We rent out 5 inch FPV racing quadcopters by the day to pilots of mixed skill. They hit gates and land in grass many times a week, and we need 2,000 new ones a year, without propellers, batteries, cameras or video units.

1. Fly on our packs: 22.2 V, 226 g, XT60 plug, held by 20 mm straps. Also carry an action camera of up to 160 g on the standard M5 hinge with 3 mm fingers.
2. Turn four propellers of up to 130 mm diameter, with 5 mm bore and 7 mm hub. Each gives 16 N of thrust. Total thrust is at least seven times the loaded take-off weight.
3. Weigh no more than 420 g as delivered.
4. Fit a case pocket of 340 x 310 x 70 mm with propellers on, and with packs and cameras off.
5. Take standard flight boards (30.5 x 30.5 mm, M3) and a video unit up to 33.5 mm square (20 or 25.5 mm hole square, M2). Take a 19 mm square racing camera with rounded corners, tilting 0 to 45°, and an 18 x 18 x 7 mm GPS.
6. Survive a corner striking a gate post at 10 m/s. If a corner does break, our staff must repair it within 15 minutes, with hand keys and no soldering, from a small stock of spares.
7. Work outdoors in dry weather, 0 to 35 °C, among grass and grit. Keep grass off the boards at the sides, and keep the underside 4 mm clear of a flat floor.
8. Show lights on both sides, so that marshals can follow each craft.
9. Cost us no more than 260 euros each.

The maker is a small machining and moulding shop. It stocks neither carbon-fibre laminate nor flexible printing material, and it buys wound coils in.

**Design reasoning**

**What the craft must carry**

The delivered craft is estimated at 370 g. With the pack (226 g), the action camera (160 g) and about 25 g of propellers and straps, it takes off at 0.78 kg, or 7.7 N. Four propellers at 16 N give 64 N, which is 8.3 times the weight.

There are two load cases. One is 16 N upward at each motor, in every burst of full throttle. The other is a corner hitting a post, which is far worse: 0.78 kg at 10 m/s, stopped in 20 mm, gives 0.78 × 10² / (2 × 0.02) = 1,950 N.

**Where the rotors go, and what breaks first**

| Choice | Option | At the brief's limits | Result |
|---|---|---|---|
| Rotor pattern | Square, 160 mm pitch | Discs come within 15 mm of the centre line; a cage round a 19 mm camera is 16 mm to each side | Loses |
| | Wide, 174 x 144 mm | Discs stay 22 mm off the centre line; 14 mm between front and rear tips | Chosen |
| Frame | One-piece plate with arms | One broken corner scraps the plate and strips out the boards | Loses |
| | Four separate arms | Six screws free one arm | Chosen |
| Arm material | 7075, 2.8 mm, equally stiff | About the same mass, but half-lapped roots only 1.4 mm thick, and it stays bent after a hit | Loses |
| | Phenolic laminate, 6 mm | 3 mm laps, in stock | Chosen for the model only |

The motor diagonal is 226 mm for both patterns. The propellers clear the nearest part of the body, the cheeks, by 3 mm in plan.

**Arms that share one shape**

All four arms are the same piece, turned round or over, so one spare serves every corner. The roots are halved to 3 mm and lap in pairs between a 2.5 mm bottom plate and a 2 mm middle plate.

- Moment at the arm screw: 16 N × 87 mm = 1.4 N·m.
- Beside the screw hole about 11 x 6 mm of laminate remains, so the stress is about 22 MPa.
- If the two screws alone hold the root, 14.5 mm apart, the inner one takes 96 N and the 3 mm tongue sees about 25 MPa.

Phenolic laminate bends to about 100 MPa, four times the stress of one steady pull. The notches at the hole and the step, and fatigue over many bursts, aren't in that sum and must be worked out for the final arms. The post strike breaks the arm.

**Turning the propellers**

Each propeller sits directly on an outrunner of 1,880 rpm/V, with no reducer.

- Need: 16 N from a 130 mm disc takes about 360 W ideally, and 650 W at 55% propeller efficiency. At 32,000 rpm that is 0.19 N·m.
- Motor: 5.1 mN·m/A × 40 A = 0.20 N·m peak, and 0.08 N·m steady at 16 A. The peak margin is thin.
- Voltage: 32,000 / 1,880 = 17 V, which leaves 5 V of the pack's 22.2 V for losses.
- Bearings: two 684s. An O-ring under the lower one preloads the pair and passes on the 16 N of thrust.
- Structure: the arm, as above.

The stator is bought wound. Fourteen magnets run 0.2 mm outside it, in a steel ring glued into a 7075 bell.

**A nose that takes knocks**

Two 5 mm aluminium cage sides, tied 22 mm apart, carry the racing camera between silicone dampers. Their lips cover the front edges of the plates. The action camera mount is pressed onto the two upper ties by crush ribs. Pressed cheeks close the sides of the nose bay.

**Pieces and how they are made**

At 2,000 a year, moulds suit the pieces that must be clear, soft or thin-walled. Four shapes with cross bores and undercuts are printed, which saves moulds with slides.

| Pieces | Material | Process and what it asks |
|---|---|---|
| Plates, arms, support boards | Phenolic laminate | Milled from sheet; rounded inside corners |
| Cage sides | 7075-T6 | Milled; relieved corners where plates seat |
| Standoffs, cross ties | 7075-T6 | Turned, tapped at both ends |
| Cheeks | 5052-H32, 1 mm | Stamped; sloping walls round the screw seats |
| Camera mount, chin bumper, tail spacer, tail mount | PA12 | Printed; they grip by ribs, slits and a sprung lip |
| Side guards, receiver cover | PC | Injection moulded |
| Motor feet | PA6 | Injection moulded, 1° draft |
| Dampers, battery pad | Silicone | Rubber moulded |
| Pad film | PET, 0.2 mm | Stamped |
| Wire covers | PVC | Sawn from a profile |
| Motor bases, bells | 7075-T6 | Turned, then milled |
| Flux rings | S235 | Turned, zinc coated |
| Motor shafts | Stainless 420 | Turned, hardened, ground |
| Speed controller, flight controller, light strips | FR4 | Assembled circuit boards |

Bought in: stators, magnets, bearings, O-rings, washers, screws, nuts, balancing putty, grommets, connectors, capacitor, receiver and aerial.

**Power and wiring**

The speed controller lies lowest in the stack, with the flight controller above it, both on silicone grommets. Three leads per motor lie flat on the arm under the wire cover and rise to pads on top of the speed controller. The battery leads come up through the camera mount, whose slot squeezes them 0.2 mm to take their pull, a grip still to be proved by pulling. The light sockets stand upright on the flight controller, so they can be reached with the guards on. They sit 12 mm behind the stack's middle, and their leads pass 0.5 mm behind the front strap; 2 mm further forward, the first lead would lie under it. A strap that chafes these leads can short the 5 V that also feeds the receiver and the flight controller's processor, and the craft falls. The top plate's 21 mm waist lets a 20 mm strap shift 0.5 mm and touch them, so the leads need a fixed shield or another route.

At 40 A the two conducting switches of each motor's bridge lose 40² × 2 × 1.4 mΩ = 4.5 W, or 18 W for four motors before switching losses. The board has no heat sink, so its temperature is to be tested.

**Building it and mending it**

Arms, support boards, tail spacer and receiver go on the bottom plate. The middle plate follows with its press nuts and stack screws, then the standoffs, motors, feet and boards. Guards, cage, tail mount, top plate and pad close it.

To change an arm, take out the four screws under the motor, peel off the wire cover, and lift the motor off with its leads still soldered. Remove the arm screw and the lap screw from below, and draw the arm outward.

**Check against the brief**

| Need | Verdict |
|---|---|
| Pack and straps | To be tested: the top plate's waists take 20 mm straps, and the light leads pass 0.5 mm behind the front one, a gap that the strap's play can close, so they must be shielded or moved, then tried with the strap tight |
| XT60 plug | To be tested: 4 × 16 A = 64 A steady would be over its 60 A rating, so the flight controller is set to cap the steady total at 60 A. Bursts may reach 160 A for seconds, and the plug's measured temperature sets how long the controller allows them |
| Action camera, 160 g | Hinge fits: 3.2 mm slots for the 3 mm fingers, 5.2 mm bore for M5; hold on the ties to be tested |
| Propeller size and seat | Met: 3 mm to the cheeks in plan, 14 mm between 130 mm discs, and 14 mm of 5 mm shaft for a 7 mm hub and its nut |
| 16 N per propeller | To be tested: 0.20 N·m against 0.19 needed |
| Seven times the weight | To be tested with the thrust: 8.3, or about 7.8 with 60 g of racing camera, video unit and GPS; if the added parts bring the craft to 420 g, it takes off at 0.89 kg, or 8.7 N, and the ratio is only 7.3 |
| 420 g | To be weighed: the estimate is 370 g, and the new arms, motor plugs, fuse, lead shield and window cap must fit in the 50 g left |
| Case pocket | Met: 304 x 274 x 60 mm, highest at the battery leads' arch |
| Flight boards | Met: 30.5 mm square |
| Video unit | Met: both hole squares, and 35 mm of length |
| Camera, 0 to 45° | To be tested: a camera pivoted at its middle, with corners within 12 mm of the pivot, has 0.3 mm left over the bottom plate, and its soft dampers can give that much; if it touches, the pivot must be raised |
| GPS | Met: pocket 18.4 x 18.4 x 7.2 mm |
| Corner strike at 10 m/s | **Missed**: struck sideways at its tip, an arm holds about 140 N (100 MPa × 6 × 11² / 6 / 87 mm) of the 1,950 N. The arms must be of bought-in carbon-fibre laminate; at about 600 MPa that still holds only some 830 N, so their width, roots and screws, and the plates that hold them, must be worked out for the full blow, about 2,200 N at 0.89 kg, and tested, at more cost |
| Repair in 15 minutes | An arm takes six screws and no soldering, time to be tested; **missed** for a broken motor, whose three leads are soldered: each motor needs a three-pole plug for 16 A steady and 40 A peak, which adds a few grams, and its place on the arm and the wire cover round it must be worked out |
| Grass, grit and heat | Guards cover the stack's sides, but the right one's 13.2 x 7 mm USB window is open and needs a cap; the open motors and the speed controller's temperature are to be tested, from 0 to 35 °C |
| 4 mm floor clearance | Met: 5.1 mm under the chin bumper |
| Side lights | Fitted: a light strip behind a lens on each side; whether marshals can see it by day, and tell craft apart through the purple guards, is to be tested |
| 260 euros | Not shown: every piece, bought part and working hour is still to be costed; served by stock laminate for the plates, one arm shape and printed pieces without moulds, but the carbon-fibre arms, motor plugs, fuse, lead shield and window cap add to it |

Three more weak spots stay open. The phenolic arms are springy: 8 N/mm under a 40 g motor and foot rings near 70 Hz, an estimate to be tested, and the flight controller's filters are set to the frequency measured, then again for the stiffer carbon-fibre arms. Printed PA12 cushions a nose hit less than a flexible plastic would, so the nose must be crashed on trial, and the bumper reshaped if it cracks. There is no fuse, so the radio disarms the motors and the plug isolates the pack. That I don't accept, since a short after a crash can start a fire: the battery lead must get a fuse that carries 160 A for seconds but opens on a short, its size to be worked out.

**What can still burn or snap**

The carbon-fibre arms with the plates to hold them, the motor plugs, the fuse, the light leads' shield or new route and the USB window's cap are not in the model that follows, and all of them hold up its release.

design.py (build123d, millimetres) builds the pieces and their assembly, and ends with product, the parts list, where each made piece names the folder of its shop programs. Its other words: bodies: what moves as one, the first standing still; joins: how the copies of a body hold; joints: a tree, each at 0 in the pose drawn; cables: drawn only; order: each copy with the way it comes from, and how far; show: about six seconds of the product at work; yearly: how many are made in a year; spec: the ratings, loads, sizes and flows of such a product; drives: what moves each axis; tools: tool points with their payload; balances: it walks, flies, swims or balances. Part 1 of 2:

FILE: design.py
"""Five inch FPV quadcopter, wide X, as it leaves the line: propellers, battery, camera and video unit are the pilot's."""

import functools
import math

from build123d import *


# Frame pieces are drawn about the middle of the stack, nose toward -y, with z = 0 under the arms.
# Motor pieces and the foot are drawn about the motor's axis, +x outward along the arm.
# An outline is a list of corners; a third number is that corner's radius. A *_HALF is mirrored.

# Skeleton
MOTOR_X, MOTOR_Y = 87, 72
FOOT_H = 11
BOTTOM_T, ARM_T, MIDDLE_T, TOP_T, PAD_T = 2.5, 6, 2, 2.5, 3
POST_D, POST_L = 5, 23
SPACER_TAP_DEEP, SPACER_DRILL_DEEP = 7, 8.5
Z_DECK = ARM_T + MIDDLE_T
Z_TOP = Z_DECK + POST_L
Z_ROOF = Z_TOP + TOP_T
POST_X, POST_Y = 13, 26
TAIL_X, TAIL_Y = 10.2, 74.6
LAP_Y = 19.5
STACK = 30.5  # flight stack standard 30.5 x 30.5, M3
VIDEO_Y, VIDEO_PATTERNS = 50, (20, 25.5)  # video unit standards 20 x 20 and 25.5 x 25.5, M2
ARM_ANGLE = math.degrees(math.atan2(MOTOR_Y - POST_Y, MOTOR_X - POST_X))
M3, M3_CLEAR, M2_CLEAR, M16_CLEAR = 3, 3.2, 2.2, 1.8
ROUTED_R = 1.2

# Bottom plate
BOTTOM_HALF = [(5.5, -65), (10.5, -70.5), (13, -70.5), (17, -68), (17, -55), (14, -52), (14, -45), (17.5, -42), (18.5, -36), (22, -30), (22, -11.5), (19, -8), (19, 8), (22, 11), (21.5, 29), (18, 35), (17.5, 41), (14, 44.5), (14, 55.5), (16.7, 58.5), (16.5, 66), (12, 69.5), (9, 69), (5, 64.7)]
BOTTOM_SLOT = (28, 8.5)
ACCESS_D = 6
NOSE_HOLE = (9.5, -48.5)
SUNK_HOLE, SUNK_D, SUNK_DEEP = (9, 34.3), 4.2, 1
VIDEO_SLOT, VIDEO_SLOT_AT = (8.2, 4.3), 11.4  # passes an ISO 4762 M2 head
WINDOW_Y, WINDOW_R = 51, 8.3
COVER_SCREW_X = 9.8
BRACE_X, BRACE_T, BRACE_L, BRACE_TAB, BRACE_SUNK = 6.6, 2.5, 31, 21, 1  # support boards on edge beside the capacitor
ROUTED_PLAY = 0.25
GROOVE = (BRACE_TAB + 6.5, BRACE_T + ROUTED_PLAY)

# Middle plate
MIDDLE_HALF = [(7, -30.3), (13.5, -34), (16, -34), (18.7, -31.5), (18.7, -12.5), (16.2, -9.5), (16.2, 9.5), (18.7, 12.5), (18, 40.5), (14.5, 44.5), (14.3, 55), (16.7, 58), (16.5, 67.5), (13.8, 69.5), (13.6, 78), (11, 80.3), (7, 80.3), (5.5, 75.7)]
MIDDLE_SLOT = (30, 10.5)
MIDDLE_WINDOW_HALF = [(0, 28.5), (5.7, 31.7), (5.7, 68.3), (0, 71.5)]
CLINCH_HOLE, CLINCH_D, CLINCH_H, CLINCH_SHANK = 4.2, 6.3, 1.5, 1.5  # the nut's knurled shank cuts its own grooves in the laminate, and is drawn at its hole's size

# Top plate and battery pad
MOUNT_PLAN_HALF = [(11, -66), (11, -36.5), (6.5, -32), (6.5, -24.5), (0, -20.5)]
TOP_HALF = [(0, -20.2), (6.7, -24.3), (6.7, -31.8), (10.3, -35.4), (10.3, -53.5), (15, -53.5), (17, -51.5), (17, -45), (20, -42.5), (19.7, -14.5), (15.7, -10.5), (15.7, 10.5), (18.3, 13), (17.8, 31.5), (14.7, 34.5), (14, 56), (16.6, 59), (16.4, 68), (13.8, 70.5), (13.6, 77.5), (11, 80), (7, 80), (5, 75.5)]
TOP_HEX_R, PAD_HEX_R = 9.5, 10.1
TOP_WINDOW_HALF = [(0, 29.3), (5.7, 32.5), (5.7, 62.8), (0, 66)]
PAD_HALF = [(0, -16), (13.8, -8), (13.8, 8.5), (7.5, 13.5, 0.5), (7.5, 16.5, 0.5), (13, 13), (16.8, 12.7), (16.8, 20.5), (13, 22), (9, 23.7), (9, 28.3), (13, 30.5), (13, 56), (15.3, 59.5), (15.3, 66.5), (6, 70.8), (0, 71.3)]
PAD_DRAFT, FILM_T = 12, 0.2  # the pad is cured onto a self-adhesive film
TREAD_PITCH, TREAD_DEEP = 2, 0.35

# Arm: the root in frame coordinates, the rest about the motor
ARM_ROOT = [(10, 32), (0, 25), (-11.5, 17.2), (-8.5, 15.6), (8.5, 15.6), (11.5, 17.2), (19.7, 21.4)]
ARM_HALF = [(-66, 5.5, 40), (-14, 4.5, 14), (-7, 11.8, 2.5), (0, 9.3, 11), (8, 11.8, 2.5), (12, 5.8), (17.5, 5.8), (20.8, 0)]
MOTOR_PCD, MOTOR_PCD_MAX = 16, 19  # motor seat standard, M3 on 16 to 19
RELIEF_D, KEYHOLE_W, KEYHOLE_L = 8, 2.2, 7.5
TIP_HEX_AT, TIP_HEX_R, TIP_BEVEL = 14.4, 3.7, 0.9

# Motor foot
FOOT_HALF = [(-9.7, 2.6), (-3.3, 2.6, 3), (2.5, 11, 2), (9, 11.4, 2), (11.5, 7.8), (19, 7.8), (23.6, 0)]
FOOT_ROOM_HALF = [(-8, 1.1), (-2.2, 1.1), (0, 3.6), (2.6, 1.1), (9.5, 1.1), (11.8, 5.7), (17.5, 5.7), (20, 0)]  # cored from above
FOOT_CUP_HALF = [(12.6, 5.9), (17.6, 5.9), (21.2, 0)]
FOOT_FLANK = [(4.3, -FOOT_H), (12, -6.5)]
FOOT_TOE = [(11.5, -FOOT_H), (19.5, -5), (24.5, 1.5)]
FOOT_WALL, FOOT_FLOOR, FOOT_BORE, DRAFT = 1.8, 2, 6.2, 1

# Wire cover
COVER_FROM, COVER_TO, COVER_W, COVER_H, COVER_WALL = -68, -26, 7.2, 3, 0.8
PHASE_D, PHASE_PITCH = 1.7, 1.8

# Camera cage, outlines in (y, z)
CAGE_X, CAGE_T, CAGE_WEB, CAGE_BEVEL = 11, 5, 4.6, 0.9
CAGE = [(-82.5, 11.5, 4), (-74.3, 27, 3), (-61, 33.5, 3), (-53.7, 33.5, 0.3), (-53.7, Z_TOP, 0), (-35.5, Z_TOP), (-35.5, 23, 3), (-46.5, 22, 3), (-57, 8), (-54.3, 5), (-54.3, 0), (-70.8, 0, 0), (-70.8, -3.8), (-76.2, -3.8, 3)]
CAGE_BLANK = [*CAGE[:3], (-30, CAGE[2][1]), (-30, CAGE[-1][1]), CAGE[-1]]
CAGE_RIM = [(-90, 40), (-52.5, 40), (-52.5, 26, 0), (-62.5, 26.5, 2), (-66, 27, 2), (-72, 24, 2), (-78.7, 11.5, 3), (-75.3, 3.4, 2), (-68.8, 3.4), (-68.8, -10), (-90, -10)]
CAGE_SCREW_X, CAGE_TOP_Y, CAGE_FOOT_Y, CAGE_TAP_DEEP = CAGE_X + CAGE_WEB / 2, -50.5, -66, 6.5
TIE_D, TIE_CHIN, TIE_BROW, TIE_REAR = 4.6, (-74.3, -0.2), (-58, 29.5), (-39, 26.6)
CHEEK_SCREW = (-58, 3.1)
CAGE_WINDOW = [(-75.3, 16, 4), (-71.3, 23.3, 2.5), (-64, 19.8, 5), (-60.2, 13.3, 2.5), (-64.3, 10.2), (-64.3, 6.3, 2), (-68.6, 6.3, 2), (-68.6, 9.3), (-73.8, 9.8, 2.5)]
CAGE_SLOT_AT, CAGE_SLOT, CAGE_SLOT_ANGLE = (-60, 22.6), (10, 4.2), -28
RELIEF_R = 1.1  # dog-bone where a plate's corner seats

# Camera damper
DAMPER = [(-76.7, 19), (-74.5, 24.3), (-68, 24.5), (-64.5, 27), (-52.5, 20.8), (-62.5, 4.7), (-67.5, 4.5), (-76, 12.3)]
DAMPER_PLUG = [(-75.3, 16, 4), (-71.3, 23.3, 2.5), (-64, 19.8, 5), (-60.2, 13.3, 2.5), (-64.3, 10.2, 2), (-73.8, 9.8, 2.5)]
DAMPER_T, DAMPER_BOSS, DAMPER_PROUD = 1, 0.5, 0.9  # 19 mm camera between the bosses, M2
DAMPER_TIGHT, DAMPER_LIP = 0.15, 0.6  # the outer boss is a barb over the window's edge
CAMERA_PIVOT, CAMERA_ARC_R, CAMERA_ARC = (-69.5, 12.3), 5, (30, 70)

# Cheek: pressed sheet, with a sunk seat for each screw
CHEEK_T, CHEEK_R, CHEEK_BULGE = 1, 1, 4.4
CHEEK_X = CAGE_X + CAGE_WEB + CHEEK_T
CHEEK_Z = (0.2, 3, 12.5, 22, 28, 30.8)
CHEEK_FRONT = (-68.3, -66, -55, -50.3, -52.2, -52.2)
CHEEK_REAR = (-52.2, -51.5, -39, -30.5, -28.3, -28.3)
CHEEK_KNEE = (-32.5, 17)
CHEEK_SEAT_D, CHEEK_SEAT_DRAFT = 7, 25  # the seats' walls slope so that the sheet can be drawn

# Action camera mount
MOUNT = [(-64.8, 31, 1), (-65.3, 34, 2), (-48.5, 44.7, 5), (-41.5, 45.3, 4), (-34.5, 37, 4), (-19, 37, 0), (-19, 30, 0), (-33, 30), (-35.8, 23, 3), (-42.5, 23, 3), (-46, 28.5, 3), (-52, 28.5, 3), (-55.5, 25.8, 3), (-60.5, 26, 3)]
Z_LEAD_TOP = MOUNT[4][1]
MOUNT_PIVOT, MOUNT_BORE = (-44, 38.7), 5.2  # action camera standard: M5, 3 mm fingers
LUG_T, LUG_SLOT, LUG_OUT, LUG_SWING_R, SLOT_FLOOR = 3, 3.2, 8.2, 7.7, 32.8
MOUNT_WAIST, LUG_EDGE_R = (-57, -51), 0.7
MOUNT_LIP_HALF, MOUNT_LIP_T, MOUNT_BEVEL = [(10, -35.5), (8, -31.3), (8, -23.6), (0, -18.7)], 2, 0.8
TIE_PLAY, TIE_GRIP, TIE_RIB = 0.2, 0.1, 1.5  # three crush ribs in each bore grip the tie
LEAD_Y, LEAD_SLOT, LEAD_D, LEAD_ARCH = -27.8, (9.8, 5.6), 4.2, 13.2
LEAD_GRIP = 0.2  # the slot's waist squeezes the battery leads and takes their pull

# Chin bumper
HORN = [(-83, 3.6), (-81, 5.3), (-75, 4, 2), (-70.9, 2, 0.4), (-70.9, -5.9), (-78, -5.9)]
HORN_X = (7.5, 16)
BRIDGE_HALF = [(4, -68.7), (7.6, -73.5), (10.9, -73.5), (10.9, -71.3), (5.2, -65.3)]
BRIDGE_Z = (-4.5, 1)
CAMERA_SWING_R, CAMERA_ROOM = 12.5, 19.4  # a 19 mm camera tilts here

# Tail spacer
RAIL = [(17.3, 38), (17.3, 41), (13.9, 44.6), (13.9, 55.4), (16.3, 58.3), (16.3, 66), (13.5, 69), (13.5, 71), (-1, 71, 0), (-1, 68, 0), (11, 68), (14.2, 65), (14.2, 59.3), (11.7, 56.3), (11.7, 53), (7.8, 53, 1.9), (7.8, 49, 1.9), (11.7, 49), (11.7, 43.7), (15, 40.2), (15, 37)]
CLIP = [(69.8, 0, 0), (74.5, -3.8), (78.8, -4.8), (83.3, -3.3), (84.7, 0), (84.7, 5), (82.7, 9), (80.6, 9, 0.4), (80.6, ARM_T, 0), (69.8, ARM_T, 0)]
CLIP_X = (9.5, 13.8)
CLIP_EYE, CLIP_EYE_D, CLIP_MOUTH = (80, 0.3), 4.2, 2.2  # the aerial slides in from the side; only its coax passes the mouth
CLIP_HOLES = [((75, 0.8), 1.8), ((70.9, 2.6), 2.4)]
CROSSBAR_T = 2.2
VIDEO_HEAD_ROOM = 4.8  # for the heads of the video unit's M2 screws
HEAD_ROOM, KEY_WAY = (6, 1.9), 2.8  # for the tail standoffs' screws and their key
COVER_PILOT, COVER_PLAY, COVER_EAR, COVER_EAR_T = 1.3, 0.15, 4.2, 1.2

# Antenna and GPS mount
SLEEVE_D, SLEEVE_PLAY = 8.2, 0.3
Z_SLEEVE = Z_TOP - SLEEVE_PLAY
FIN = [(67.7, Z_DECK, 0), (70, 15, 6), (70, Z_SLEEVE, 0), (TAIL_Y, Z_SLEEVE, 0), (TAIL_Y, Z_DECK, 0)]  # behind a 33.5 mm video unit
FIN_X = (6.3, 9.6)
TAIL = [(76, 14, 0), (96.5, 13.7, 3), (102.5, 21.5, 3), (105, 27), (104.3, 31), (85.6, 40.3), (80.9, Z_SLEEVE - 0.1, 0), (76, Z_SLEEVE - 0.1, 0)]
TAIL_W, TAIL_WALL = 23, 2
TAIL_ROOM = [(70, 10, 0), (94, 10, 0), (94, 15.5), (98, 20.5), (82, 28.5), (70, 28.5, 0)]  # open below for the antenna leads
TAIL_PANEL, TAIL_PANEL_DEEP = [(80, 15.3), (80, 22.5), (87.5, 27), (96.5, 22), (97.3, 17.3), (95.3, 15)], 0.9
GPS_AT, GPS_TILT, GPS_POCKET, GPS_CORNER = (95.2, 35.6), 26.5, (18.4, 18.4, 7.2), 0.6  # takes an 18 x 18 x 7 GPS
GPS_LIP = [(0.8, 0), (0.8, 0.3), (-0.5, 2.6), (-2.2, 2.6), (-2.2, 0.3), (-1.2, -1), (0, -1), (0, 0)]  # about the pocket's front rim
GPS_LIP_W, GPS_LIP_SLOT, GPS_SLIT, GPS_SIDE_WINDOW = 8, (6, 0.9), 0.6, (7, 3)
GPS_LEAD_AT, GPS_LEAD_WAY = -5, (6.5, 4)  # passes a JST SH plug
AERIAL_ROOT, AERIAL_TIP, AERIAL_D, AERIAL_BORE = (10.3, 82, 33.4), (13, 86.6, 40.2), (7.8, 5.4), 3.2
AERIAL_GRIP, AERIAL_SLIT = (2.8, 3.5), (0.8, 6)  # the slit tube's mouth grips a 3 mm stem
AERIAL_DEEP, AERIAL_WAY, AERIAL_KNEE, AERIAL_EXIT = 7.5, 2.8, (11.2, 82.6, 34.3), (6.8, 82.6, 26.5)  # the coax and its plug come out in the room below
AERIAL_HEEL, EAR_ROOM = (4, 2, 2), 11.4  # the heel walls the coax's way off from the top plate's ear
SMA_AT, SMA_D, SMA_WALL, SMA_BOSS = (98, 18.9), 6.5, 2.4, 11.5  # SMA bulkhead, 1/4-36
SMA_ROOM = (9.6, 17)  # for its hexagon, 8 across flats

# Side guard
GUARD_X, GUARD_WALL = 26, 1.2
GUARD_PLAN_HALF = [(GUARD_X, 17.5), (POST_X, 31.8)]
GUARD_SECTION = [(22.5, 7.5), (GUARD_X, 12), (GUARD_X, 27.2), (20, Z_TOP)]
GUARD_RIBS, GUARD_RIB_H = (13.2, 17.2, 21.2), 0.7
GUARD_NOTCH = (24, 28.8)
GUARD_END_X, GUARD_END_Z, GUARD_ROOF_X = 15.6, (12.3, 25), 17.3
EYE_D, EYE_BORE, FRONT_EYE_Z, REAR_EYE_Z = 7.8, 5.2, (13, 19), (22, 28)
PINCH_Y, PINCH_SLIT, PINCH_T, PINCH_END = 30.3, 1.6, 3.2, 32.4  # ahead of a 33.5 mm video unit
PINCH_BOSS, PINCH_PILOT = 6, 1.7
LENS = (25, 3.4, 0.9)
USB_WINDOW, USB_Z = (13.2, 7), 23.6  # passes a USB-C plug's 12.35 x 6.5 body; on the right side

# Motor 2306.5, z = 0 on the arm
BASE_H, LOBE_R, WAIST_R, SHOULDER_D, TUBE_D = 4, 2.8, 6.4, 12.4, 11
BEARING_BORE, BEARING_D, BEARING_W, RING_D, LAND_D = 4, 9, 4, 5.6, 8
BEARING_SEAT = BEARING_D - 0.01  # N7
Z_LOW_BEARING, Z_TUBE, SHIM_T = 2.2, 15.1, 0.5
STATOR_D, STATOR_H, Z_STATOR, SLOTS, POLES = 23, 6.5, 7.3, 12, 14
YOKE_D, TOOTH_W, SHOE_T, SLOT_MOUTH = 13.4, 2.1, 0.7, 1.3
COIL_R, COIL_W, COIL_OVER = (7, 10.3), (3.5, 5.1), 1.3
AIR_GAP, MAGNET_T, MAGNET_H, MAGNET_ARC, GLUE = 0.2, 1, 7, 19, 0.02
BELL_D, BELL_BORE, BELL_LIP_D, BELL_BEVEL = 29.4, 28, 24.8, 1.2
Z_SKIRT, Z_LIP, Z_CROWN, Z_HUB, HUB_D = 5.7, 13.5, 17.5, 18.3, 9
HUB_TEETH, HUB_TOOTH_H = 18, 0.3
POCKET_DEEP, POCKET_R, POCKET_W, POCKET_ARC = 0.6, 12.7, 2.5, 8.5  # a pocket in the lip spaces each magnet
Z_MAGNET = Z_LIP + POCKET_DEEP
PUTTY, PUTTY_ARC = 0.9, 18  # the rotor is balanced to G6.3; place and amount differ from one to the next
Z_WEB = Z_TUBE + SHIM_T
Z_SLIT, Z_PHASE = Z_WEB - 0.2, 2.6
FLUX_ID, FLUX_H, FLUX_BREAK = STATOR_D + 2 * (AIR_GAP + MAGNET_T + GLUE), 7.6, 0.25  # the ring carries 1.7 T at 1.1 T in the gap
VENT_R, VENT_END_R, VENT_BEVEL = (7.3, 12.2), 1.1, 0.7
SPOKE_HOLE, SPOKE_SLIT = [(5, -2.6), (10, 0), (5, 2.6)], 1.1
PROP_D, Z_SHAFT, PROP_THREAD = 5, 32.3, 9  # propeller seat M5 x 0.8, for a 7 mm hub and a DIN 6926 lock nut
HUB_BORE, SHAFT_PRESS, HUB_LEAD_IN = 5.5, 0.03, 0.2
COLLAR_ROOM, Z_COLLAR = 7.5, Z_WEB + 0.6  # the propeller nut draws the collar against the bell
COLLAR_D, KNURL_PITCH = COLLAR_ROOM + 0.05, 0.5  # the collar's straight knurl cuts into the bell, and holds the shaft while the lock nut is turned
SHAFT_HOLLOW, SHAFT_SCREW, SHAFT_TAP_DEEP = (2.5, 15), 2.5, 5.5
O_RING, O_RING_ROOM = 1, 0.8  # the washer seats on the shaft's end; the squeezed ring preloads the bearings, takes up their tolerance and carries the thrust
SLIDE_D, Z_SLIDE = BEARING_BORE - 0.02, Z_LOW_BEARING + BEARING_W + 2  # the lower inner ring slides under that preload
Z_SHAFT_END = Z_LOW_BEARING - O_RING_ROOM
LEAD_IN = 0.3

# Stack and other electrics
BOARD_T, BOARD_HOLE = 1.6, 4
ESC_HALF = [(2.7, -20.5), (2.7, -25.6), (8.8, -25.6), (8.8, -21.3), (17.5, -21.3), (22, -14), (22, 14), (18.3, 20)]  # an ear for each pole; the motor leads rise past the cut corners
FC_SIZE, FC_CORNER = (41.6, 39.4), 3
GROMMET_D, GROMMET_SHORT, GROMMET_LONG = 6, 2.5, 3.4
Z_ESC = Z_DECK + CLINCH_H + GROMMET_SHORT
Z_FC = Z_ESC + BOARD_T + 2 * GROMMET_LONG
BATTERY_PAD, BATTERY_HOLE = (5.75, -22.6), 3
PHASE_PAD_X, PHASE_PAD_Y = 20.2, (2, 6, 10)
CAP_D, CAP_L, CAP_Z = 10, 20, 2.65  # it lies on the edges of the bottom plate's slot
CAP_PAD, CAP_LEAD, CAP_SLEEVE, CAP_HOLE = (2.5, -12.5), 0.8, 1.2, 1
STRIP, STRIP_X, STRIP_Z, STRIP_PAD_Y, STRIP_PAD_PITCH = (28, 5, 0.8), 22.6, 17.2, 10.25, 1.6
HARNESS_Y, LIGHT_SOCKET, RECEIVER_SOCKET_X, USB_X = 16.4, (8.8, 12), 2, -17.3  # the lights' leads arch behind the front battery strap
SOCKET_DEEP, SOCKET_H, SOCKET_PLUG = 4.3, 2.9, 2  # JST SH, 1 mm pitch; the lights' sockets stand upright
HARNESS_SLACK = 5  # behind each plug, so that one pulls out while the other stays in
RECEIVER, STACK_WASHER = (11, 18, 3.2), (3.2, 6, 0.5)
COAX_SOCKET_Y, COAX_D, DIPOLE = 7.2, 1.1, (4.3, 26)  # U.FL
PLUG_AT, PLUG, SHEATH, PLUG_PITCH = (-4.8, 20), (16, 15, 8.4), (15.6, 12, 8.4), 7.2  # XT60

UP = (Align.CENTER, Align.CENTER, Align.MIN)
SIDES = (1, -1)
QUARTERS = [(1, 1), (-1, 1), (-1, -1), (1, -1)]


def outline(corners, radius=0.0):
    """A face in XY through the corners, each rounded by its own radius or the general one."""
    if sum(a[0] * b[1] - a[1] * b[0] for a, b in zip(corners, [*corners[1:], corners[0]])) < 0:
        corners = corners[::-1]
    points, bends = [Vector(c[0], c[1]) for c in corners], []
    for k, corner in enumerate(corners):
        here, r = points[k], corner[2] if len(corner) > 2 else radius
        back, on = (points[k - 1] - here).normalized(), (points[(k + 1) % len(points)] - here).normalized()
        half = math.radians(back.get_angle(on)) / 2
        run = r / math.tan(half)
        bends.append((here + back * run, here + (back + on).normalized() * (r / math.sin(half) - r), here + on * run) if run > 1e-3 else (here,))
    edges = []
    for bend, following in zip(bends, bends[1:] + bends[:1]):
        if len(bend) == 3:
            edges.append(Edge.make_three_point_arc(*bend))
        edges.append(Edge.make_line(bend[-1], following[0]))
    return Face(Wire(edges))


def both_sides(half):
    return [*half, *((-c[0], *c[1:]) for c in reversed(half) if c[0])]


def both_flanks(half):
    return [*half, *((c[0], -c[1], *c[2:]) for c in reversed(half) if c[1])]


def hexagon(x, y, r, turn=0):
    return [(x + r * math.cos(math.radians(turn + 60 * k)), y + r * math.sin(math.radians(turn + 60 * k))) for k in range(6)]


def turned(points):
    """Half a section (radius, z), to be revolved about Z."""
    return Plane.XZ * outline(points)


def side_view(corners, x, radius=0.0):
    return Plane.YZ.offset(x) * outline(corners, radius)


def level(corners, z, radius=0.0):
    return Plane.XY.offset(z) * outline(corners, radius)


def pair(x, y):
    return [(x, y), (-x, y)]


def four(x, y, about=0):
    return [(i * x, about + j * y) for i, j in QUARTERS]


def on_arm(u, v, *rest):
    """A point given about the rear left motor, in frame coordinates."""
    c, s = math.cos(math.radians(ARM_ANGLE)), math.sin(math.radians(ARM_ANGLE))
    return (MOTOR_X + u * c - v * s, MOTOR_Y + u * s + v * c, *rest)


POSTS, TAIL_POSTS, LAPS, STACK_HOLES = four(POST_X, POST_Y), pair(TAIL_X, TAIL_Y), [(0, LAP_Y), (0, -LAP_Y)], four(STACK / 2, STACK / 2)
VIDEO_HOLES = [p for size in VIDEO_PATTERNS for p in four(size / 2, size / 2, VIDEO_Y)]
MOTOR_HOLES = four(MOTOR_PCD / 8**0.5, MOTOR_PCD / 8**0.5)
BOTTOM_M3 = [*POSTS, *LAPS, *pair(CAGE_SCREW_X, CAGE_FOOT_Y)]
TOP_M3 = [*POSTS, *TAIL_POSTS, *pair(CAGE_SCREW_X, CAGE_TOP_Y)]
TIES, CHEEK_SEATS = [TIE_CHIN, TIE_BROW, TIE_REAR], [CHEEK_SCREW, TIE_REAR]


# ---------------------------------------------------------------- laminate plates


def make_bottom_plate():
    with BuildPart() as plate:
        extrude(outline(both_sides(BOTTOM_HALF), ROUTED_R), -BOTTOM_T)
        extrude(outline(hexagon(0, WINDOW_Y, WINDOW_R, 90), ROUTED_R), -BOTTOM_T, mode=Mode.SUBTRACT)
        with BuildSketch():
            SlotOverall(*BOTTOM_SLOT, rotation=90)
            for i, j in QUARTERS:  # the video unit's screws go in here
                with Locations((i * VIDEO_SLOT_AT, VIDEO_Y + j * VIDEO_SLOT_AT)):
                    SlotOverall(*VIDEO_SLOT, rotation=45 * i * j)
            for places, d in ((BOTTOM_M3, M3_CLEAR), (STACK_HOLES, ACCESS_D), (pair(*NOSE_HOLE) + pair(*SUNK_HOLE), M2_CLEAR), (pair(COVER_SCREW_X, WINDOW_Y), M16_CLEAR)):
                with Locations(places):
                    Circle(d / 2)
        extrude(amount=-BOTTOM_T, mode=Mode.SUBTRACT)
        with BuildSketch():  # seats of the support boards
            with Locations(pair(BRACE_X, 0)):
                SlotOverall(*GROOVE, rotation=90)
        extrude(amount=-BRACE_SUNK, mode=Mode.SUBTRACT)
        with BuildSketch(Plane.XY.offset(-BOTTOM_T)):
            with Locations(pair(*SUNK_HOLE)):
                Circle(SUNK_D / 2)
        extrude(amount=SUNK_DEEP, mode=Mode.SUBTRACT)
    return plate.part


def make_middle_plate():
    with BuildPart() as plate:
        extrude(outline(both_sides(MIDDLE_HALF), ROUTED_R), MIDDLE_T)
        extrude(outline(both_sides(MIDDLE_WINDOW_HALF), 2), MIDDLE_T, mode=Mode.SUBTRACT)
        with BuildSketch():
            SlotOverall(*MIDDLE_SLOT, rotation=90)
            for places, d in ((POSTS + TAIL_POSTS, M3_CLEAR), (STACK_HOLES + LAPS, CLINCH_HOLE), (VIDEO_HOLES, M2_CLEAR)):
                with Locations(places):
                    Circle(d / 2)
        extrude(amount=MIDDLE_T, mode=Mode.SUBTRACT)
    return plate.part


def make_top_plate():
    with BuildPart() as plate:
        extrude(outline(both_sides(TOP_HALF), ROUTED_R), TOP_T)
        extrude(outline(hexagon(0, 0, TOP_HEX_R, 90), ROUTED_R), TOP_T, mode=Mode.SUBTRACT)
        extrude(outline(both_sides(TOP_WINDOW_HALF), 2), TOP_T, mode=Mode.SUBTRACT)
        with Locations([(x, y, TOP_T) for x, y in TOP_M3]):
            Hole(M3_CLEAR / 2)
    return plate.part


def lap():
    """The step at an arm's root: it takes the other arm of the pair, turned over."""
    (ax, ay), (bx, by) = ARM_ROOT[1], ARM_ROOT[2]
    slope = (ay - by) / (ax - bx)
    return [(x, ay + ROUTED_PLAY - slope * x) for x in (-16, 16)] + [(16, 10), (-16, 10)]


def make_arm():
    """The rear left arm; the other three are the same piece, turned round or over."""
    shank = [on_arm(u, -v, *r) for u, v, *r in ARM_HALF] + [on_arm(*c) for c in reversed(ARM_HALF[:-1])]
    motor = Plane(on_arm(0, 0, 0)).rotated((0, 0, ARM_ANGLE))
    with BuildPart() as arm:
        extrude(outline(ARM_ROOT + shank, ROUTED_R), ARM_T)
        extrude(level(lap(), ARM_T / 2), ARM_T, mode=Mode.SUBTRACT)
        with Locations((POST_X, POST_Y, ARM_T), (0, LAP_Y, ARM_T)):
            Hole(M3_CLEAR / 2)
        with BuildSketch(motor):
            Circle(RELIEF_D / 2)
            SlotCenterPoint((-KEYHOLE_L / 2, 0), (-KEYHOLE_L + KEYHOLE_W / 2, 0), KEYHOLE_W)
            with PolarLocations((MOTOR_PCD + MOTOR_PCD_MAX) / 4, 4, 45):
                SlotCenterToCenter((MOTOR_PCD_MAX - MOTOR_PCD) / 2, M3_CLEAR)
        extrude(amount=ARM_T, mode=Mode.SUBTRACT)
        extrude(motor * outline(hexagon(TIP_HEX_AT, 0, TIP_HEX_R), ROUTED_R), ARM_T, mode=Mode.SUBTRACT)
        rims = [e for e in arm.edges(Select.LAST) if e.bounding_box().size.Z < 0.01]
        chamfer(rims, TIP_BEVEL)
    return arm.part


def make_support_board():
    """Drawn flat: x along the craft, y up."""
    half = [(BRACE_TAB / 2, -BRACE_SUNK, 0.3), (BRACE_TAB / 2 + 2, 0.1), (BRACE_L / 2, 0.1, 0.3), (BRACE_L / 2, ARM_T - ROUTED_PLAY, 0.3)]
    with BuildPart() as board:
        extrude(outline(both_sides(half), ROUTED_R), BRACE_T / 2, both=True)
    return board.part


def pad_layer(high, draft):
    with BuildPart() as layer:
        extrude(outline(both_sides(PAD_HALF), 1), high, taper=draft)
        extrude(outline(hexagon(0, 0, PAD_HEX_R, 90), ROUTED_R), high, taper=-draft, mode=Mode.SUBTRACT)
        extrude(outline(both_sides(TOP_WINDOW_HALF), 2), high, taper=-draft, mode=Mode.SUBTRACT)
    return layer.part


def make_battery_pad():
    top, reach = PAD_T - FILM_T, PAD_HALF[-1][1]
    with BuildPart() as pad:
        add(pad_layer(top, PAD_DRAFT))
        for turn in (45, -45):  # diamond tread
            with BuildSketch(Plane.XZ.rotated((0, 0, turn))):
                with GridLocations(TREAD_PITCH, 0, round(2 * reach / TREAD_PITCH), 1):
                    Polygon((0, top - TREAD_DEEP), (2 * TREAD_DEEP, top + TREAD_DEEP), (-2 * TREAD_DEEP, top + TREAD_DEEP), align=None)
            extrude(amount=reach, both=True, mode=Mode.SUBTRACT)
    return pad.part


def make_pad_film():
    return pad_layer(FILM_T, 0)


# ---------------------------------------------------------------- spacers


def spacer(d, length):
    tap_drill = M3 - 0.5
    end = [(M3 / 2 + LEAD_IN, 0), (M3 / 2, LEAD_IN), (M3 / 2, SPACER_TAP_DEEP), (tap_drill / 2, SPACER_TAP_DEEP), (tap_drill / 2, SPACER_DRILL_DEEP), (0, SPACER_DRILL_DEEP + 0.3 * tap_drill)]
    with BuildPart() as post:
        revolve(turned([*end, *((r, length - z) for r, z in reversed(end)), (d / 2, length), (d / 2, 0)]), Axis.Z)
        chamfer([e for e in post.edges().filter_by(GeomType.CIRCLE) if abs(e.radius - d / 2) < 0.01], 0.15)
    return post.part


def make_standoff():
    return spacer(POST_D, POST_L)


def make_cross_tie():
    return spacer(TIE_D, 2 * CAGE_X)


# ---------------------------------------------------------------- nose


def cage_reliefs():
    """Centres of the dog-bones at the two square inside corners."""
    step = RELIEF_R / 2**0.5
    return [(CAGE[4][0] + step, CAGE[4][1] + step), (CAGE[11][0] + step, CAGE[11][1] - step)]


def cage_side(hand):
    outer = CAGE_X + CAGE_T
    with BuildPart() as side:
        extrude(side_view(CAGE_BLANK, CAGE_X, ROUTED_R), CAGE_T)
        chamfer(side.faces().sort_by(Axis.X)[-1].edges(), CAGE_BEVEL)
        extrude(side_view(CAGE, CAGE_X, ROUTED_R), CAGE_T, mode=Mode.INTERSECT)
        web = outline([(-95, -15), (-30, -15), (-30, 45), (-95, 45)]) - outline(CAGE_RIM, 1.6)
        extrude(Plane.YZ.offset(CAGE_X + CAGE_WEB) * web, CAGE_T, dir=(1, 0, 0), mode=Mode.SUBTRACT)
        extrude(side_view(CAGE_WINDOW, CAGE_X, 0.8), CAGE_T, mode=Mode.SUBTRACT)
        with BuildSketch(Plane.YZ.offset(CAGE_X)):
            with Locations(CAGE_SLOT_AT):
                SlotOverall(*CAGE_SLOT, rotation=CAGE_SLOT_ANGLE)
            for places, d in ((TIES, M3_CLEAR), ([CHEEK_SCREW], M3), (cage_reliefs(), 2 * RELIEF_R)):
                with Locations(places):
                    Circle(d / 2)
        extrude(amount=outer, mode=Mode.SUBTRACT)
        with Locations((CAGE_SCREW_X, CAGE_TOP_Y, Z_TOP - CAGE_TAP_DEEP), (CAGE_SCREW_X, CAGE_FOOT_Y, 0)):  # M3 for the two plates
            Cylinder(M3 / 2, CAGE_TAP_DEEP + 0.5, align=UP, mode=Mode.SUBTRACT)
        if hand < 0:
            mirror(about=Plane.YZ, mode=Mode.REPLACE)
    return side.part


def make_cage_left():
    return cage_side(1)


def make_cage_right():
    return cage_side(-1)


def damper(hand):
    inner = CAGE_X - DAMPER_T
    y, z = CAMERA_PIVOT
    with BuildPart() as block:
        extrude(side_view(DAMPER, inner, 2), DAMPER_T)
        extrude(side_view(DAMPER_PLUG, inner), -DAMPER_BOSS, taper=45)
        with BuildSketch(Plane.YZ.offset(CAGE_X)):  # the plugs that fill the cage's windows
            add(outline(CAGE_WINDOW, 0.8))
            with Locations(CAGE_SLOT_AT):
                SlotOverall(*CAGE_SLOT, rotation=CAGE_SLOT_ANGLE)
            offset(amount=DAMPER_TIGHT)
        extrude(amount=CAGE_WEB)
        extrude(offset(side_view(DAMPER_PLUG, CAGE_X + CAGE_WEB), DAMPER_LIP, mode=Mode.PRIVATE), DAMPER_PROUD, dir=(1, 0, 0), taper=40)
        with BuildSketch(Plane.YZ):  # the camera's pivot screw, and the slots in which its second screw sets the tilt
            with Locations(CAMERA_PIVOT):
                Circle(M2_CLEAR / 2)
            with BuildLine(mode=Mode.PRIVATE) as tilt:
                CenterArc((y, z), CAMERA_ARC_R, *CAMERA_ARC)
            SlotArc(tilt.wire(), M2_CLEAR)
            with Locations(Location(CAGE_SLOT_AT, CAGE_SLOT_ANGLE) * Pos(-1.5, 0)):
                SlotOverall(4.6, 2)
        extrude(amount=2 * CAGE_X, mode=Mode.SUBTRACT)
        if hand < 0:
            mirror(about=Plane.YZ, mode=Mode.REPLACE)
    return block.part


def make_damper_left():
    return damper(1)


def make_damper_right():
    return damper(-1)


def cheek_line():
    """The corners (x, z) of the sheet's middle, from the bottom up."""
    x = CHEEK_X - CHEEK_T / 2
    return list(zip((x, x, x + CHEEK_BULGE, x + CHEEK_BULGE, x, x), CHEEK_Z))


def cheek_outline():
    rear = list(zip(CHEEK_REAR, CHEEK_Z))
    return [*zip(CHEEK_FRONT, CHEEK_Z), *reversed([*rear[:3], CHEEK_KNEE, *rear[3:]])]


def cheek_form(inset):
    """All that lies on the cage's side of the sheet's outer face (inset = 0) or inner face (inset = CHEEK_T)."""
    line, lean = cheek_line(), math.radians(CHEEK_SEAT_DRAFT)
    (x, low), high = line[0], line[-1][1]
    with BuildPart() as form:
        with BuildSketch(Plane.XZ):
            add(outline([(0, low - 8, 0), (x, low - 8, 0), *line[1:-1], (x, high + 8, 0), (0, high + 8, 0)], CHEEK_R + CHEEK_T / 2))
            offset(amount=CHEEK_T / 2 - inset, kind=Kind.INTERSECTION)
        extrude(amount=80)
        r, deep = CHEEK_SEAT_D / 2 + inset * math.tan(math.pi / 4 - lean / 2), 2 * CHEEK_BULGE
        for place in CHEEK_SEATS:
            seat = Plane.YZ.offset(CHEEK_X - inset) * Pos(*place)
            revolve(seat * turned([(0, 0), (r, 0, CHEEK_R + inset), (r + deep * math.tan(lean), deep), (0, deep)]), Axis(seat.position, (1, 0, 0)), mode=Mode.SUBTRACT)
    return form.part


def cheek(hand):
    with BuildPart() as sheet:
        add(cheek_form(0))
        add(cheek_form(CHEEK_T), mode=Mode.SUBTRACT)
        extrude(side_view(cheek_outline(), CAGE_X), 2 * CAGE_X, mode=Mode.INTERSECT)
        with Locations([Plane.YZ.offset(CHEEK_X) * Pos(*place) for place in CHEEK_SEATS]):
            Hole(M3_CLEAR / 2, CHEEK_T)
        if hand < 0:
            mirror(about=Plane.YZ, mode=Mode.REPLACE)
    return sheet.part


def make_cheek_left():
    return cheek(1)


def make_cheek_right():
    return cheek(-1)


def mount_slice(x0, x1):
    with BuildPart() as piece:
        extrude(side_view(MOUNT, x0, 1.5), x1 - x0)
        fillet([e for f in piece.faces().filter_by(Axis.X) for e in f.edges()], LUG_EDGE_R)
    return piece.part


def make_camera_mount():
    neck, side, inner = TOP_HALF[3][0] - 0.2, CAGE_X, LUG_T / 2 + LUG_SLOT
    with BuildPart() as mount:
        add(mount_slice(-side, side))
        for i in SIDES:  # room for the top plate, and flats for the bolt's head and nut
            extrude(level([(i * neck, -54), (i * 12, -54), (i * 12, -30), (i * neck, -30)], Z_TOP - 0.2), 20, mode=Mode.SUBTRACT)
            extrude(level([(i * 11.5, MOUNT_WAIST[0] - 1), (i * (LUG_OUT - 1), MOUNT_WAIST[1] + 2), (i * (LUG_OUT - 1), -30), (i * 12, -30)], Z_ROOF + 0.3), 20, mode=Mode.SUBTRACT)
        with BuildSketch(Plane.YZ):  # the camera's fingers swing here
            with Locations(MOUNT_PIVOT):
                Circle(LUG_SWING_R)
            Polygon((-70, SLOT_FLOOR), (MOUNT_PIVOT[0], SLOT_FLOOR), (-33, 38), (-33, 50), (-70, 50), align=None)
        extrude(amount=inner + 1, both=True, mode=Mode.SUBTRACT)
        add([mount_slice(-LUG_OUT, -inner), mount_slice(-LUG_T / 2, LUG_T / 2), mount_slice(inner, LUG_OUT)])
        extrude(level(both_sides(MOUNT_PLAN_HALF), 20, 1.5), 30, mode=Mode.INTERSECT)
        with BuildPart(mode=Mode.PRIVATE) as bevel:  # round the tail's top
            extrude(level(four(CAGE_X, 8, LEAD_Y + 3), Z_LEAD_TOP - MOUNT_BEVEL), 2 * MOUNT_BEVEL)
            extrude(level(both_sides(MOUNT_PLAN_HALF), Z_LEAD_TOP - MOUNT_BEVEL, 1.5), 2 * MOUNT_BEVEL, taper=40, mode=Mode.SUBTRACT)
        add(bevel.part, mode=Mode.SUBTRACT)
        extrude(level(both_sides(MOUNT_LIP_HALF), Z_TOP - 0.2, 1), -MOUNT_LIP_T)  # under the top plate
        with BuildSketch(Plane.YZ):
            with Locations(TIE_BROW, TIE_REAR):
                Circle((TIE_D + TIE_PLAY) / 2)
                with PolarLocations(TIE_D / 2, 3, 90):
                    Rectangle(TIE_D / 2, TIE_RIB, mode=Mode.SUBTRACT)
                Circle((TIE_D - TIE_GRIP) / 2)
            with Locations(MOUNT_PIVOT):
                Circle(MOUNT_BORE / 2)
        extrude(amount=CAGE_X, both=True, mode=Mode.SUBTRACT)
        with BuildSketch(Plane((0, LEAD_Y, Z_TOP))):
            SlotOverall(2 * LEAD_D - LEAD_GRIP, LEAD_D - LEAD_GRIP)
        extrude(amount=-2 * MOUNT_LIP_T, mode=Mode.SUBTRACT)
        with BuildSketch(Plane((0, LEAD_Y, Z_TOP))):
            RectangleRounded(*LEAD_SLOT, 2)
        extrude(amount=Z_LEAD_TOP, mode=Mode.SUBTRACT)
    return mount.part


def make_chin_bumper():
    with BuildPart() as bumper:
        extrude(side_view(HORN, HORN_X[0], 1), HORN_X[1] - HORN_X[0])
        chamfer([e for f in bumper.faces().filter_by(Axis.X) for e in f.edges()], 0.35)
        extrude(level([(HORN_X[0] - 1, -76), (CAGE_X - 0.5, -85), (HORN_X[0] - 1, -85)], -10), 20, mode=Mode.SUBTRACT)
        extrude(offset(side_view(CAGE, CAGE_X - 0.1, ROUTED_R), 0.1, mode=Mode.PRIVATE), 10, dir=(1, 0, 0), mode=Mode.SUBTRACT)
        mirror(about=Plane.YZ)
        extrude(level(both_sides(BRIDGE_HALF), BRIDGE_Z[0], 0.6), BRIDGE_Z[1] - BRIDGE_Z[0])
        with BuildSketch(Plane.YZ):
            with Locations(TIE_CHIN):
                Circle((TIE_D + TIE_PLAY) / 2)
        extrude(amount=CAGE_X, both=True, mode=Mode.SUBTRACT)
        with Locations(Plane.YZ * Pos(*CAMERA_PIVOT)):
            Cylinder(CAMERA_SWING_R, CAMERA_ROOM, mode=Mode.SUBTRACT)
            Box(4 * CAMERA_SWING_R, CAMERA_ROOM, CAMERA_ROOM, mode=Mode.SUBTRACT)
    return bumper.part


# ---------------------------------------------------------------- tail


def make_tail_spacer():
    y, z = CLIP_EYE
    with BuildPart() as frame:
        extrude(outline(RAIL, 0.6), ARM_T)
        with Locations((0, RAIL[8][1], 0)):  # the coax passes under the crossbar
            Box(2 * CLIP_X[0], 8, ARM_T - CROSSBAR_T, align=UP, mode=Mode.SUBTRACT)
        with Locations(VIDEO_HOLES):
            Cylinder(VIDEO_HEAD_ROOM / 2, ARM_T, align=UP, mode=Mode.SUBTRACT)
        extrude(side_view(CLIP, CLIP_X[0], 1), CLIP_X[1] - CLIP_X[0])
        with BuildSketch(Plane.YZ):  # clip for the receiver's aerial, and holes for ties
            with Locations(CLIP_EYE):
                Circle(CLIP_EYE_D / 2)
            Polygon((y - CLIP_MOUTH / 2, z), (y - CLIP_MOUTH / 2, z - 3), (y - CLIP_MOUTH, z - 6), (y + CLIP_MOUTH, z - 6), (y + CLIP_MOUTH / 2, z - 3), (y + CLIP_MOUTH / 2, z), align=None)
            for place, d in CLIP_HOLES:
                with Locations(place):
                    Circle(d / 2)
        extrude(amount=20, mode=Mode.SUBTRACT)
        with Locations((TAIL_X, TAIL_Y, ARM_T)):
            CounterBoreHole(KEY_WAY / 2, HEAD_ROOM[0] / 2, HEAD_ROOM[1], 12)
        with Locations((COVER_SCREW_X, WINDOW_Y, ARM_T)):
            Hole(COVER_PILOT / 2)
        mirror(about=Plane.YZ)
    return frame.part


def make_receiver_cover():
    """z = 0 on the bottom plate's underside."""
    r = WINDOW_R - COVER_PLAY / math.cos(math.radians(30))
    with BuildPart() as cover:
        extrude(outline(hexagon(0, 0, r, 90), ROUTED_R), COVER_EAR_T, both=True)
        with BuildSketch():
            SlotCenterToCenter(2 * COVER_SCREW_X, COVER_EAR)
            with Locations(pair(COVER_SCREW_X, 0)):
                Circle(M16_CLEAR / 2, mode=Mode.SUBTRACT)
        extrude(amount=-COVER_EAR_T)
    return cover.part


def make_tail_mount():
    gps, sma = Plane((0, *GPS_AT)).rotated((-GPS_TILT, 0, 0)), Plane((0, *SMA_AT)).rotated((-90 - GPS_TILT, 0, 0))
    tip, root, knee, way_out = Vector(AERIAL_TIP), Vector(AERIAL_ROOT), Vector(AERIAL_KNEE), Vector(AERIAL_EXIT)
    aerial, reach, front = Plane(tip, x_dir=(0, AERIAL_TIP[2] - AERIAL_ROOT[2], AERIAL_ROOT[1] - AERIAL_TIP[1]), z_dir=root - tip), (root - tip).length, -GPS_POCKET[1] / 2
    with BuildPart() as mount:
        extrude(side_view(TAIL, 0, 1.2), TAIL_W / 2)
        flank = mount.faces().sort_by(Axis.X)[-1]
        chamfer([e for e in flank.edges() if e.center().Y > 81], 0.8)
        extrude(side_view(TAIL_PANEL, TAIL_W / 2, 1.5), -TAIL_PANEL_DEEP, taper=40, mode=Mode.SUBTRACT)
        with Locations((TAIL_X, TAIL_Y, Z_DECK)):
            Cylinder(SLEEVE_D / 2, Z_SLEEVE - Z_DECK, align=UP)
        extrude(side_view(FIN, FIN_X[0]), FIN_X[1] - FIN_X[0])
        with Locations(aerial):
            Cone(AERIAL_D[0] / 2, AERIAL_D[1] / 2, reach + 3, align=UP)
        with Locations((TAIL_W / 2 - 0.5, TAIL_Y + EAR_ROOM / 2, Z_TOP)):
            Box(*AERIAL_HEEL, align=(Align.MAX, Align.MIN, Align.CENTER))
        with Locations(sma):
            Cylinder(SMA_BOSS / 2, SMA_WALL, align=UP)
        extrude(side_view(TAIL_ROOM, 0, 1.5), TAIL_X - SLEEVE_D / 2, mode=Mode.SUBTRACT)
        extrude(side_view([(max(y, TAIL_Y + SLEEVE_D / 2 + 0.5), *rest) for y, *rest in TAIL_ROOM], 0, 1.5), TAIL_W / 2 - TAIL_WALL, mode=Mode.SUBTRACT)
        extrude(gps * Pos(0, front) * side_view(GPS_LIP, 0), GPS_LIP_W / 2, dir=(1, 0, 0))  # ramped lip that holds the GPS down
        with BuildSketch(gps):
            RectangleRounded(*GPS_POCKET[:2], GPS_CORNER)
        extrude(amount=-GPS_POCKET[2], mode=Mode.SUBTRACT)
        with Locations(gps):
            with Locations((0, front, 1.3)):  # slot for a tie
                Box(GPS_LIP_SLOT[0], 6, GPS_LIP_SLOT[1], mode=Mode.SUBTRACT)
            with Locations(((GPS_LIP_W + GPS_SLIT) / 2, front, -GPS_POCKET[2])):  # frees the wall under the lip as a spring
                Box(GPS_SLIT, 4, 2 * GPS_POCKET[2], align=UP, mode=Mode.SUBTRACT)
            with Locations((0, 3, -GPS_POCKET[2] / 2)):
                Box(2 * TAIL_W, *GPS_SIDE_WINDOW, mode=Mode.SUBTRACT)
            with Locations((0, GPS_LEAD_AT, -GPS_POCKET[2])):
                Box(*GPS_LEAD_WAY, 2 * GPS_POCKET[2], mode=Mode.SUBTRACT)
        grip, bore = AERIAL_GRIP[0] / 2, AERIAL_BORE / 2
        revolve(aerial * turned([(0, 0), (grip + 0.5, 0), (grip, 0.7), (grip, AERIAL_GRIP[1]), (bore, AERIAL_GRIP[1] + 0.5), (bore, AERIAL_DEEP), (0, AERIAL_DEEP + 1)]), Axis(tip, root - tip), mode=Mode.SUBTRACT)
        with Locations(Plane(knee, z_dir=way_out - knee)):
            Sphere(AERIAL_WAY / 2 + 0.05, mode=Mode.SUBTRACT)
            Cylinder(AERIAL_WAY / 2, (way_out - knee).length, align=UP, mode=Mode.SUBTRACT)
        with Locations(aerial):
            Box(AERIAL_D[0] / 2 + 0.1, *AERIAL_SLIT, align=(Align.MIN, Align.CENTER, Align.MIN), mode=Mode.SUBTRACT)
        inner, outer = SMA_ROOM[0] / 2, SMA_BOSS / 2 + 0.2
        revolve(sma * turned([(0, -SMA_ROOM[1]), (inner, -SMA_ROOM[1]), (inner, 0), (SMA_D / 2, 0), (SMA_D / 2, SMA_WALL), (outer, SMA_WALL), (outer, 2 * SMA_WALL), (0, 2 * SMA_WALL)]), Axis(sma.origin, sma.z_dir), mode=Mode.SUBTRACT)
        with Locations((TAIL_X, TAIL_Y, Z_DECK)):
            Cylinder((POST_D + SLEEVE_PLAY) / 2, POST_L, align=UP, mode=Mode.SUBTRACT)
        with Locations((0, TAIL_Y, Z_TOP)):  # room for the top plate's ears
            Box(40, EAR_ROOM, 15, align=UP, mode=Mode.SUBTRACT)
        split(bisect_by=Plane.YZ)
        mirror(about=Plane.YZ)
    return mount.part

# ---------------------------------------------------------------- side guards


def guard_plan(grow=0.0):
    (x0, y0), (x1, y1) = GUARD_PLAN_HALF
    slope = (y1 - y0) / (x0 - x1)
    out = grow * math.hypot(1, slope)
    return both_flanks([(x0 + grow, y0 + out - slope * grow, 2 + grow), (x1 - 3, y1 + out + 3 * slope, 0)])


def guard_section(inset=0.0):
    """The section (x, z), carried straight on toward the craft's middle."""
    low, knee, brow, top = GUARD_SECTION
    down, up = (knee[1] - low[1]) / (knee[0] - low[0]), (top[1] - brow[1]) / (brow[0] - top[0])
    z0, z1 = knee[1] + inset * (math.hypot(1, down) - down), brow[1] - inset * (math.hypot(1, up) - up)
    x = GUARD_X - inset
    low_z, top_z = z0 - down * (x - low[0]), z1 + up * (x - top[0])
    return [(0, low_z), (low[0], low_z), (x, z0, 2 - inset), (x, z1, 2 - inset), (top[0], top_z), (0, top_z)]


@functools.cache
def guard_hull(inset=0.0):
    with BuildPart() as hull:
        extrude(Plane.XZ * outline(guard_section(inset)), 40, both=True)
        extrude(outline(guard_plan(-inset)), 40, mode=Mode.INTERSECT)
        if not inset:
            for z in GUARD_RIBS:
                extrude(level(guard_plan(GUARD_RIB_H), z), GUARD_RIB_H + 0.2, both=True, taper=45)
            with BuildSketch(Plane.YZ.offset(GUARD_X - 0.5)):
                with Locations((0, STRIP_Z)):
                    SlotOverall(LENS[0], LENS[1])
            extrude(amount=LENS[2] + 0.5, taper=10)
    return hull.part


def guard(hand):
    low, top = GUARD_SECTION[0], GUARD_SECTION[-1]
    keep = [(low[0], low[1] - 1), (low[0], GUARD_END_Z[0]), (GUARD_END_X, GUARD_END_Z[0] + 0.3), (GUARD_END_X, GUARD_END_Z[1]), (GUARD_ROOF_X, GUARD_END_Z[1] + 2), (GUARD_ROOF_X, top[1] + 1), (30, top[1] + 1), (30, low[1] - 1)]
    with BuildPart() as shell:
        add(guard_hull())
        add(guard_hull(GUARD_WALL), mode=Mode.SUBTRACT)
        extrude(Plane.XZ * outline(keep), 40, both=True, mode=Mode.INTERSECT)
        half = GUARD_NOTCH[0] / 2  # the battery strap passes here
        extrude(side_view([(-half + 2, GUARD_NOTCH[1]), (half - 2, GUARD_NOTCH[1]), (half + 2, Z_TOP + 2), (-half - 2, Z_TOP + 2)], 30, 1), -20, taper=-DRAFT, mode=Mode.SUBTRACT)
        for i in SIDES:  # pads for the light strip
            with BuildSketch(Plane.YZ.offset(GUARD_X - GUARD_WALL)):
                with Locations((i * (STRIP[0] / 2 - 0.6), STRIP_Z)):
                    Rectangle(1.2, STRIP[1])
            extrude(amount=STRIP_X + STRIP[2] - GUARD_X + GUARD_WALL)
        for y, (z0, z1), end in ((-POST_Y, FRONT_EYE_Z, 0), (POST_Y, REAR_EYE_Z, PINCH_END - POST_Y)):
            with BuildPart(mode=Mode.PRIVATE) as eye:
                with BuildSketch(Plane((POST_X, y, z0))):
                    Circle(EYE_D / 2)
                    if end:
                        Polygon((-3.2, 0), (PINCH_T, 0), (PINCH_T, end), (0, end + 0.1), (-PINCH_BOSS, end - 0.1), (-PINCH_BOSS, 2.2), (-3.2, 2.1), align=None)
                extrude(amount=z1 - z0)
                extrude(side_view([(y - 6, z0), (y + (end or 6) + 0.1, z0, end / 4), (y + (end or 6) + 0.1, z1, end / 4), (y - 6, z1)], POST_X), PINCH_BOSS, both=True, taper=DRAFT, mode=Mode.INTERSECT)
            add(eye.part)
            with BuildPart(mode=Mode.PRIVATE) as web:  # ties the eye to the end wall
                extrude(side_view([(y - EYE_D / 2, z0), (y + EYE_D / 2, z0), (y + EYE_D / 2, z1), (y - EYE_D / 2, z1)], POST_X), GUARD_X, taper=-DRAFT)
                add(guard_hull(), mode=Mode.INTERSECT)
            add(web.part)
        for y in (POST_Y, -POST_Y):
            with Locations((POST_X, y, 0)):
                Cylinder(EYE_BORE / 2, Z_TOP, align=UP, mode=Mode.SUBTRACT)
        with Locations((POST_X, PINCH_Y, 0)):
            Box(PINCH_SLIT, 2 * (PINCH_Y - POST_Y), Z_TOP, align=UP, mode=Mode.SUBTRACT)
        for d, way in ((M2_CLEAR, 1), (PINCH_PILOT, -1)):
            with BuildSketch(Plane.YZ.offset(POST_X)):
                with Locations((PINCH_Y, sum(REAR_EYE_Z) / 2)):
                    Circle(d / 2)
            extrude(amount=PINCH_BOSS * way, mode=Mode.SUBTRACT)
        if hand < 0:
            with BuildSketch(Plane.YZ.offset(30)):
                with Locations((0, USB_Z)):
                    RectangleRounded(*USB_WINDOW, 2)
            extrude(amount=-10, taper=-DRAFT, mode=Mode.SUBTRACT)
            mirror(about=Plane.YZ, mode=Mode.REPLACE)
    return shell.part


def make_guard_left():
    return guard(1)


def make_guard_right():
    return guard(-1)


# ---------------------------------------------------------------- arm fittings


def foot_hull(inset=0.0):
    """What the sloping flanks and toe leave of a block under the arm."""
    (v0, z0), (v1, z1) = FOOT_FLANK
    with BuildPart() as hull:
        extrude(side_view(both_sides([(v0 - inset / 3, z0 + inset), (v1, z1 + inset * 1.2), (v1, 10)]), -15), 45)
        toe = [(u - inset * k, z + inset * (1 - k / 2)) for (u, z), k in zip(FOOT_TOE, (0.3, 0.8, 1))]
        extrude(Plane.XZ * outline([(-15, toe[0][1] - 5), (toe[0][0] - 6, toe[0][1] - 5), *toe, (toe[-1][0], 10), (-15, 10)]), 15, both=True, mode=Mode.INTERSECT)
    return hull.part


def make_motor_foot():
    start = FOOT_CUP_HALF[0]
    with BuildPart() as room:
        extrude(-outline(both_flanks(FOOT_ROOM_HALF), 0.7), FOOT_H, taper=DRAFT)
        add(foot_hull(FOOT_WALL), mode=Mode.INTERSECT)
    with BuildPart() as cup:  # round the arm's tip
        extrude(outline(both_flanks([(start[0], FOOT_HALF[-2][1]), *FOOT_HALF[-2:]]), 0.8), ARM_T, taper=DRAFT)
        extrude(-level(both_flanks([(start[0] - 2, start[1] + 0.1), (FOOT_CUP_HALF[1][0], start[1] + 0.1), FOOT_CUP_HALF[2]]), ARM_T, 1.2), ARM_T, taper=DRAFT, mode=Mode.SUBTRACT)
    with BuildPart() as foot:
        extrude(-outline(both_flanks(FOOT_HALF), 0.8), FOOT_H, taper=DRAFT)
        add(cup.part)
        add(foot_hull(), mode=Mode.INTERSECT)
        add(room.part, mode=Mode.SUBTRACT)
        for u, v in MOTOR_HOLES:
            if u > 0:
                with Locations((u, v, -FOOT_FLOOR)):
                    Cylinder(M3_CLEAR / 2, FOOT_FLOOR, align=UP, mode=Mode.SUBTRACT)
                with Locations((u, v, -FOOT_H)):
                    Cone(FOOT_BORE / 2 + 0.15, FOOT_BORE / 2, FOOT_H - FOOT_FLOOR, align=UP, mode=Mode.SUBTRACT)
    return foot.part


def cover_section():
    w, inner, h = COVER_W / 2, COVER_W / 2 - COVER_WALL, COVER_H - COVER_WALL
    return [(w, 0), (w, COVER_H - 0.5), (w - 0.5, COVER_H), (-w + 0.5, COVER_H), (-w, COVER_H - 0.5), (-w, 0), (-inner, 0), (-inner, h), (inner, h), (inner, 0)]


def make_wire_cover():
    with BuildPart() as cover:
        extrude(side_view(cover_section(), COVER_FROM), COVER_TO - COVER_FROM)
    return cover.part


# ---------------------------------------------------------------- motor


def base_section():
    seat, land, tube, c = BEARING_SEAT / 2, LAND_D / 2, TUBE_D / 2 - GLUE, LEAD_IN
    low, high, rim = Z_LOW_BEARING + BEARING_W, Z_TUBE - BEARING_W, MOTOR_PCD / 2 + LOBE_R + 0.2
    return [(seat + c, 0), (rim, 0), (rim, BASE_H), (SHOULDER_D / 2, BASE_H), (SHOULDER_D / 2, Z_STATOR), (tube, Z_STATOR), (tube, Z_TUBE - c), (tube - c, Z_TUBE), (seat + c, Z_TUBE), (seat, Z_TUBE - c), (seat, high), (land, high), (land, low), (seat, low), (seat, c)]


def make_motor_base():
    with BuildPart() as base:
        revolve(turned(base_section()), Axis.Z)
        with BuildSketch():
            Circle(WAIST_R)
            with PolarLocations(MOTOR_PCD / 4, 4, 45):
                SlotCenterToCenter(MOTOR_PCD / 2, 2 * LOBE_R)
        extrude(amount=Z_TUBE, mode=Mode.INTERSECT)
        fillet([e for e in base.edges().filter_by(Axis.Z) if e.center().Z < BASE_H and abs(math.hypot(e.center().X, e.center().Y) - WAIST_R) < 0.01], 1.7)
        with Locations([(x, y, 0) for x, y in MOTOR_HOLES]):
            Cylinder(M3 / 2, BASE_H, align=UP, mode=Mode.SUBTRACT)
    return base.part
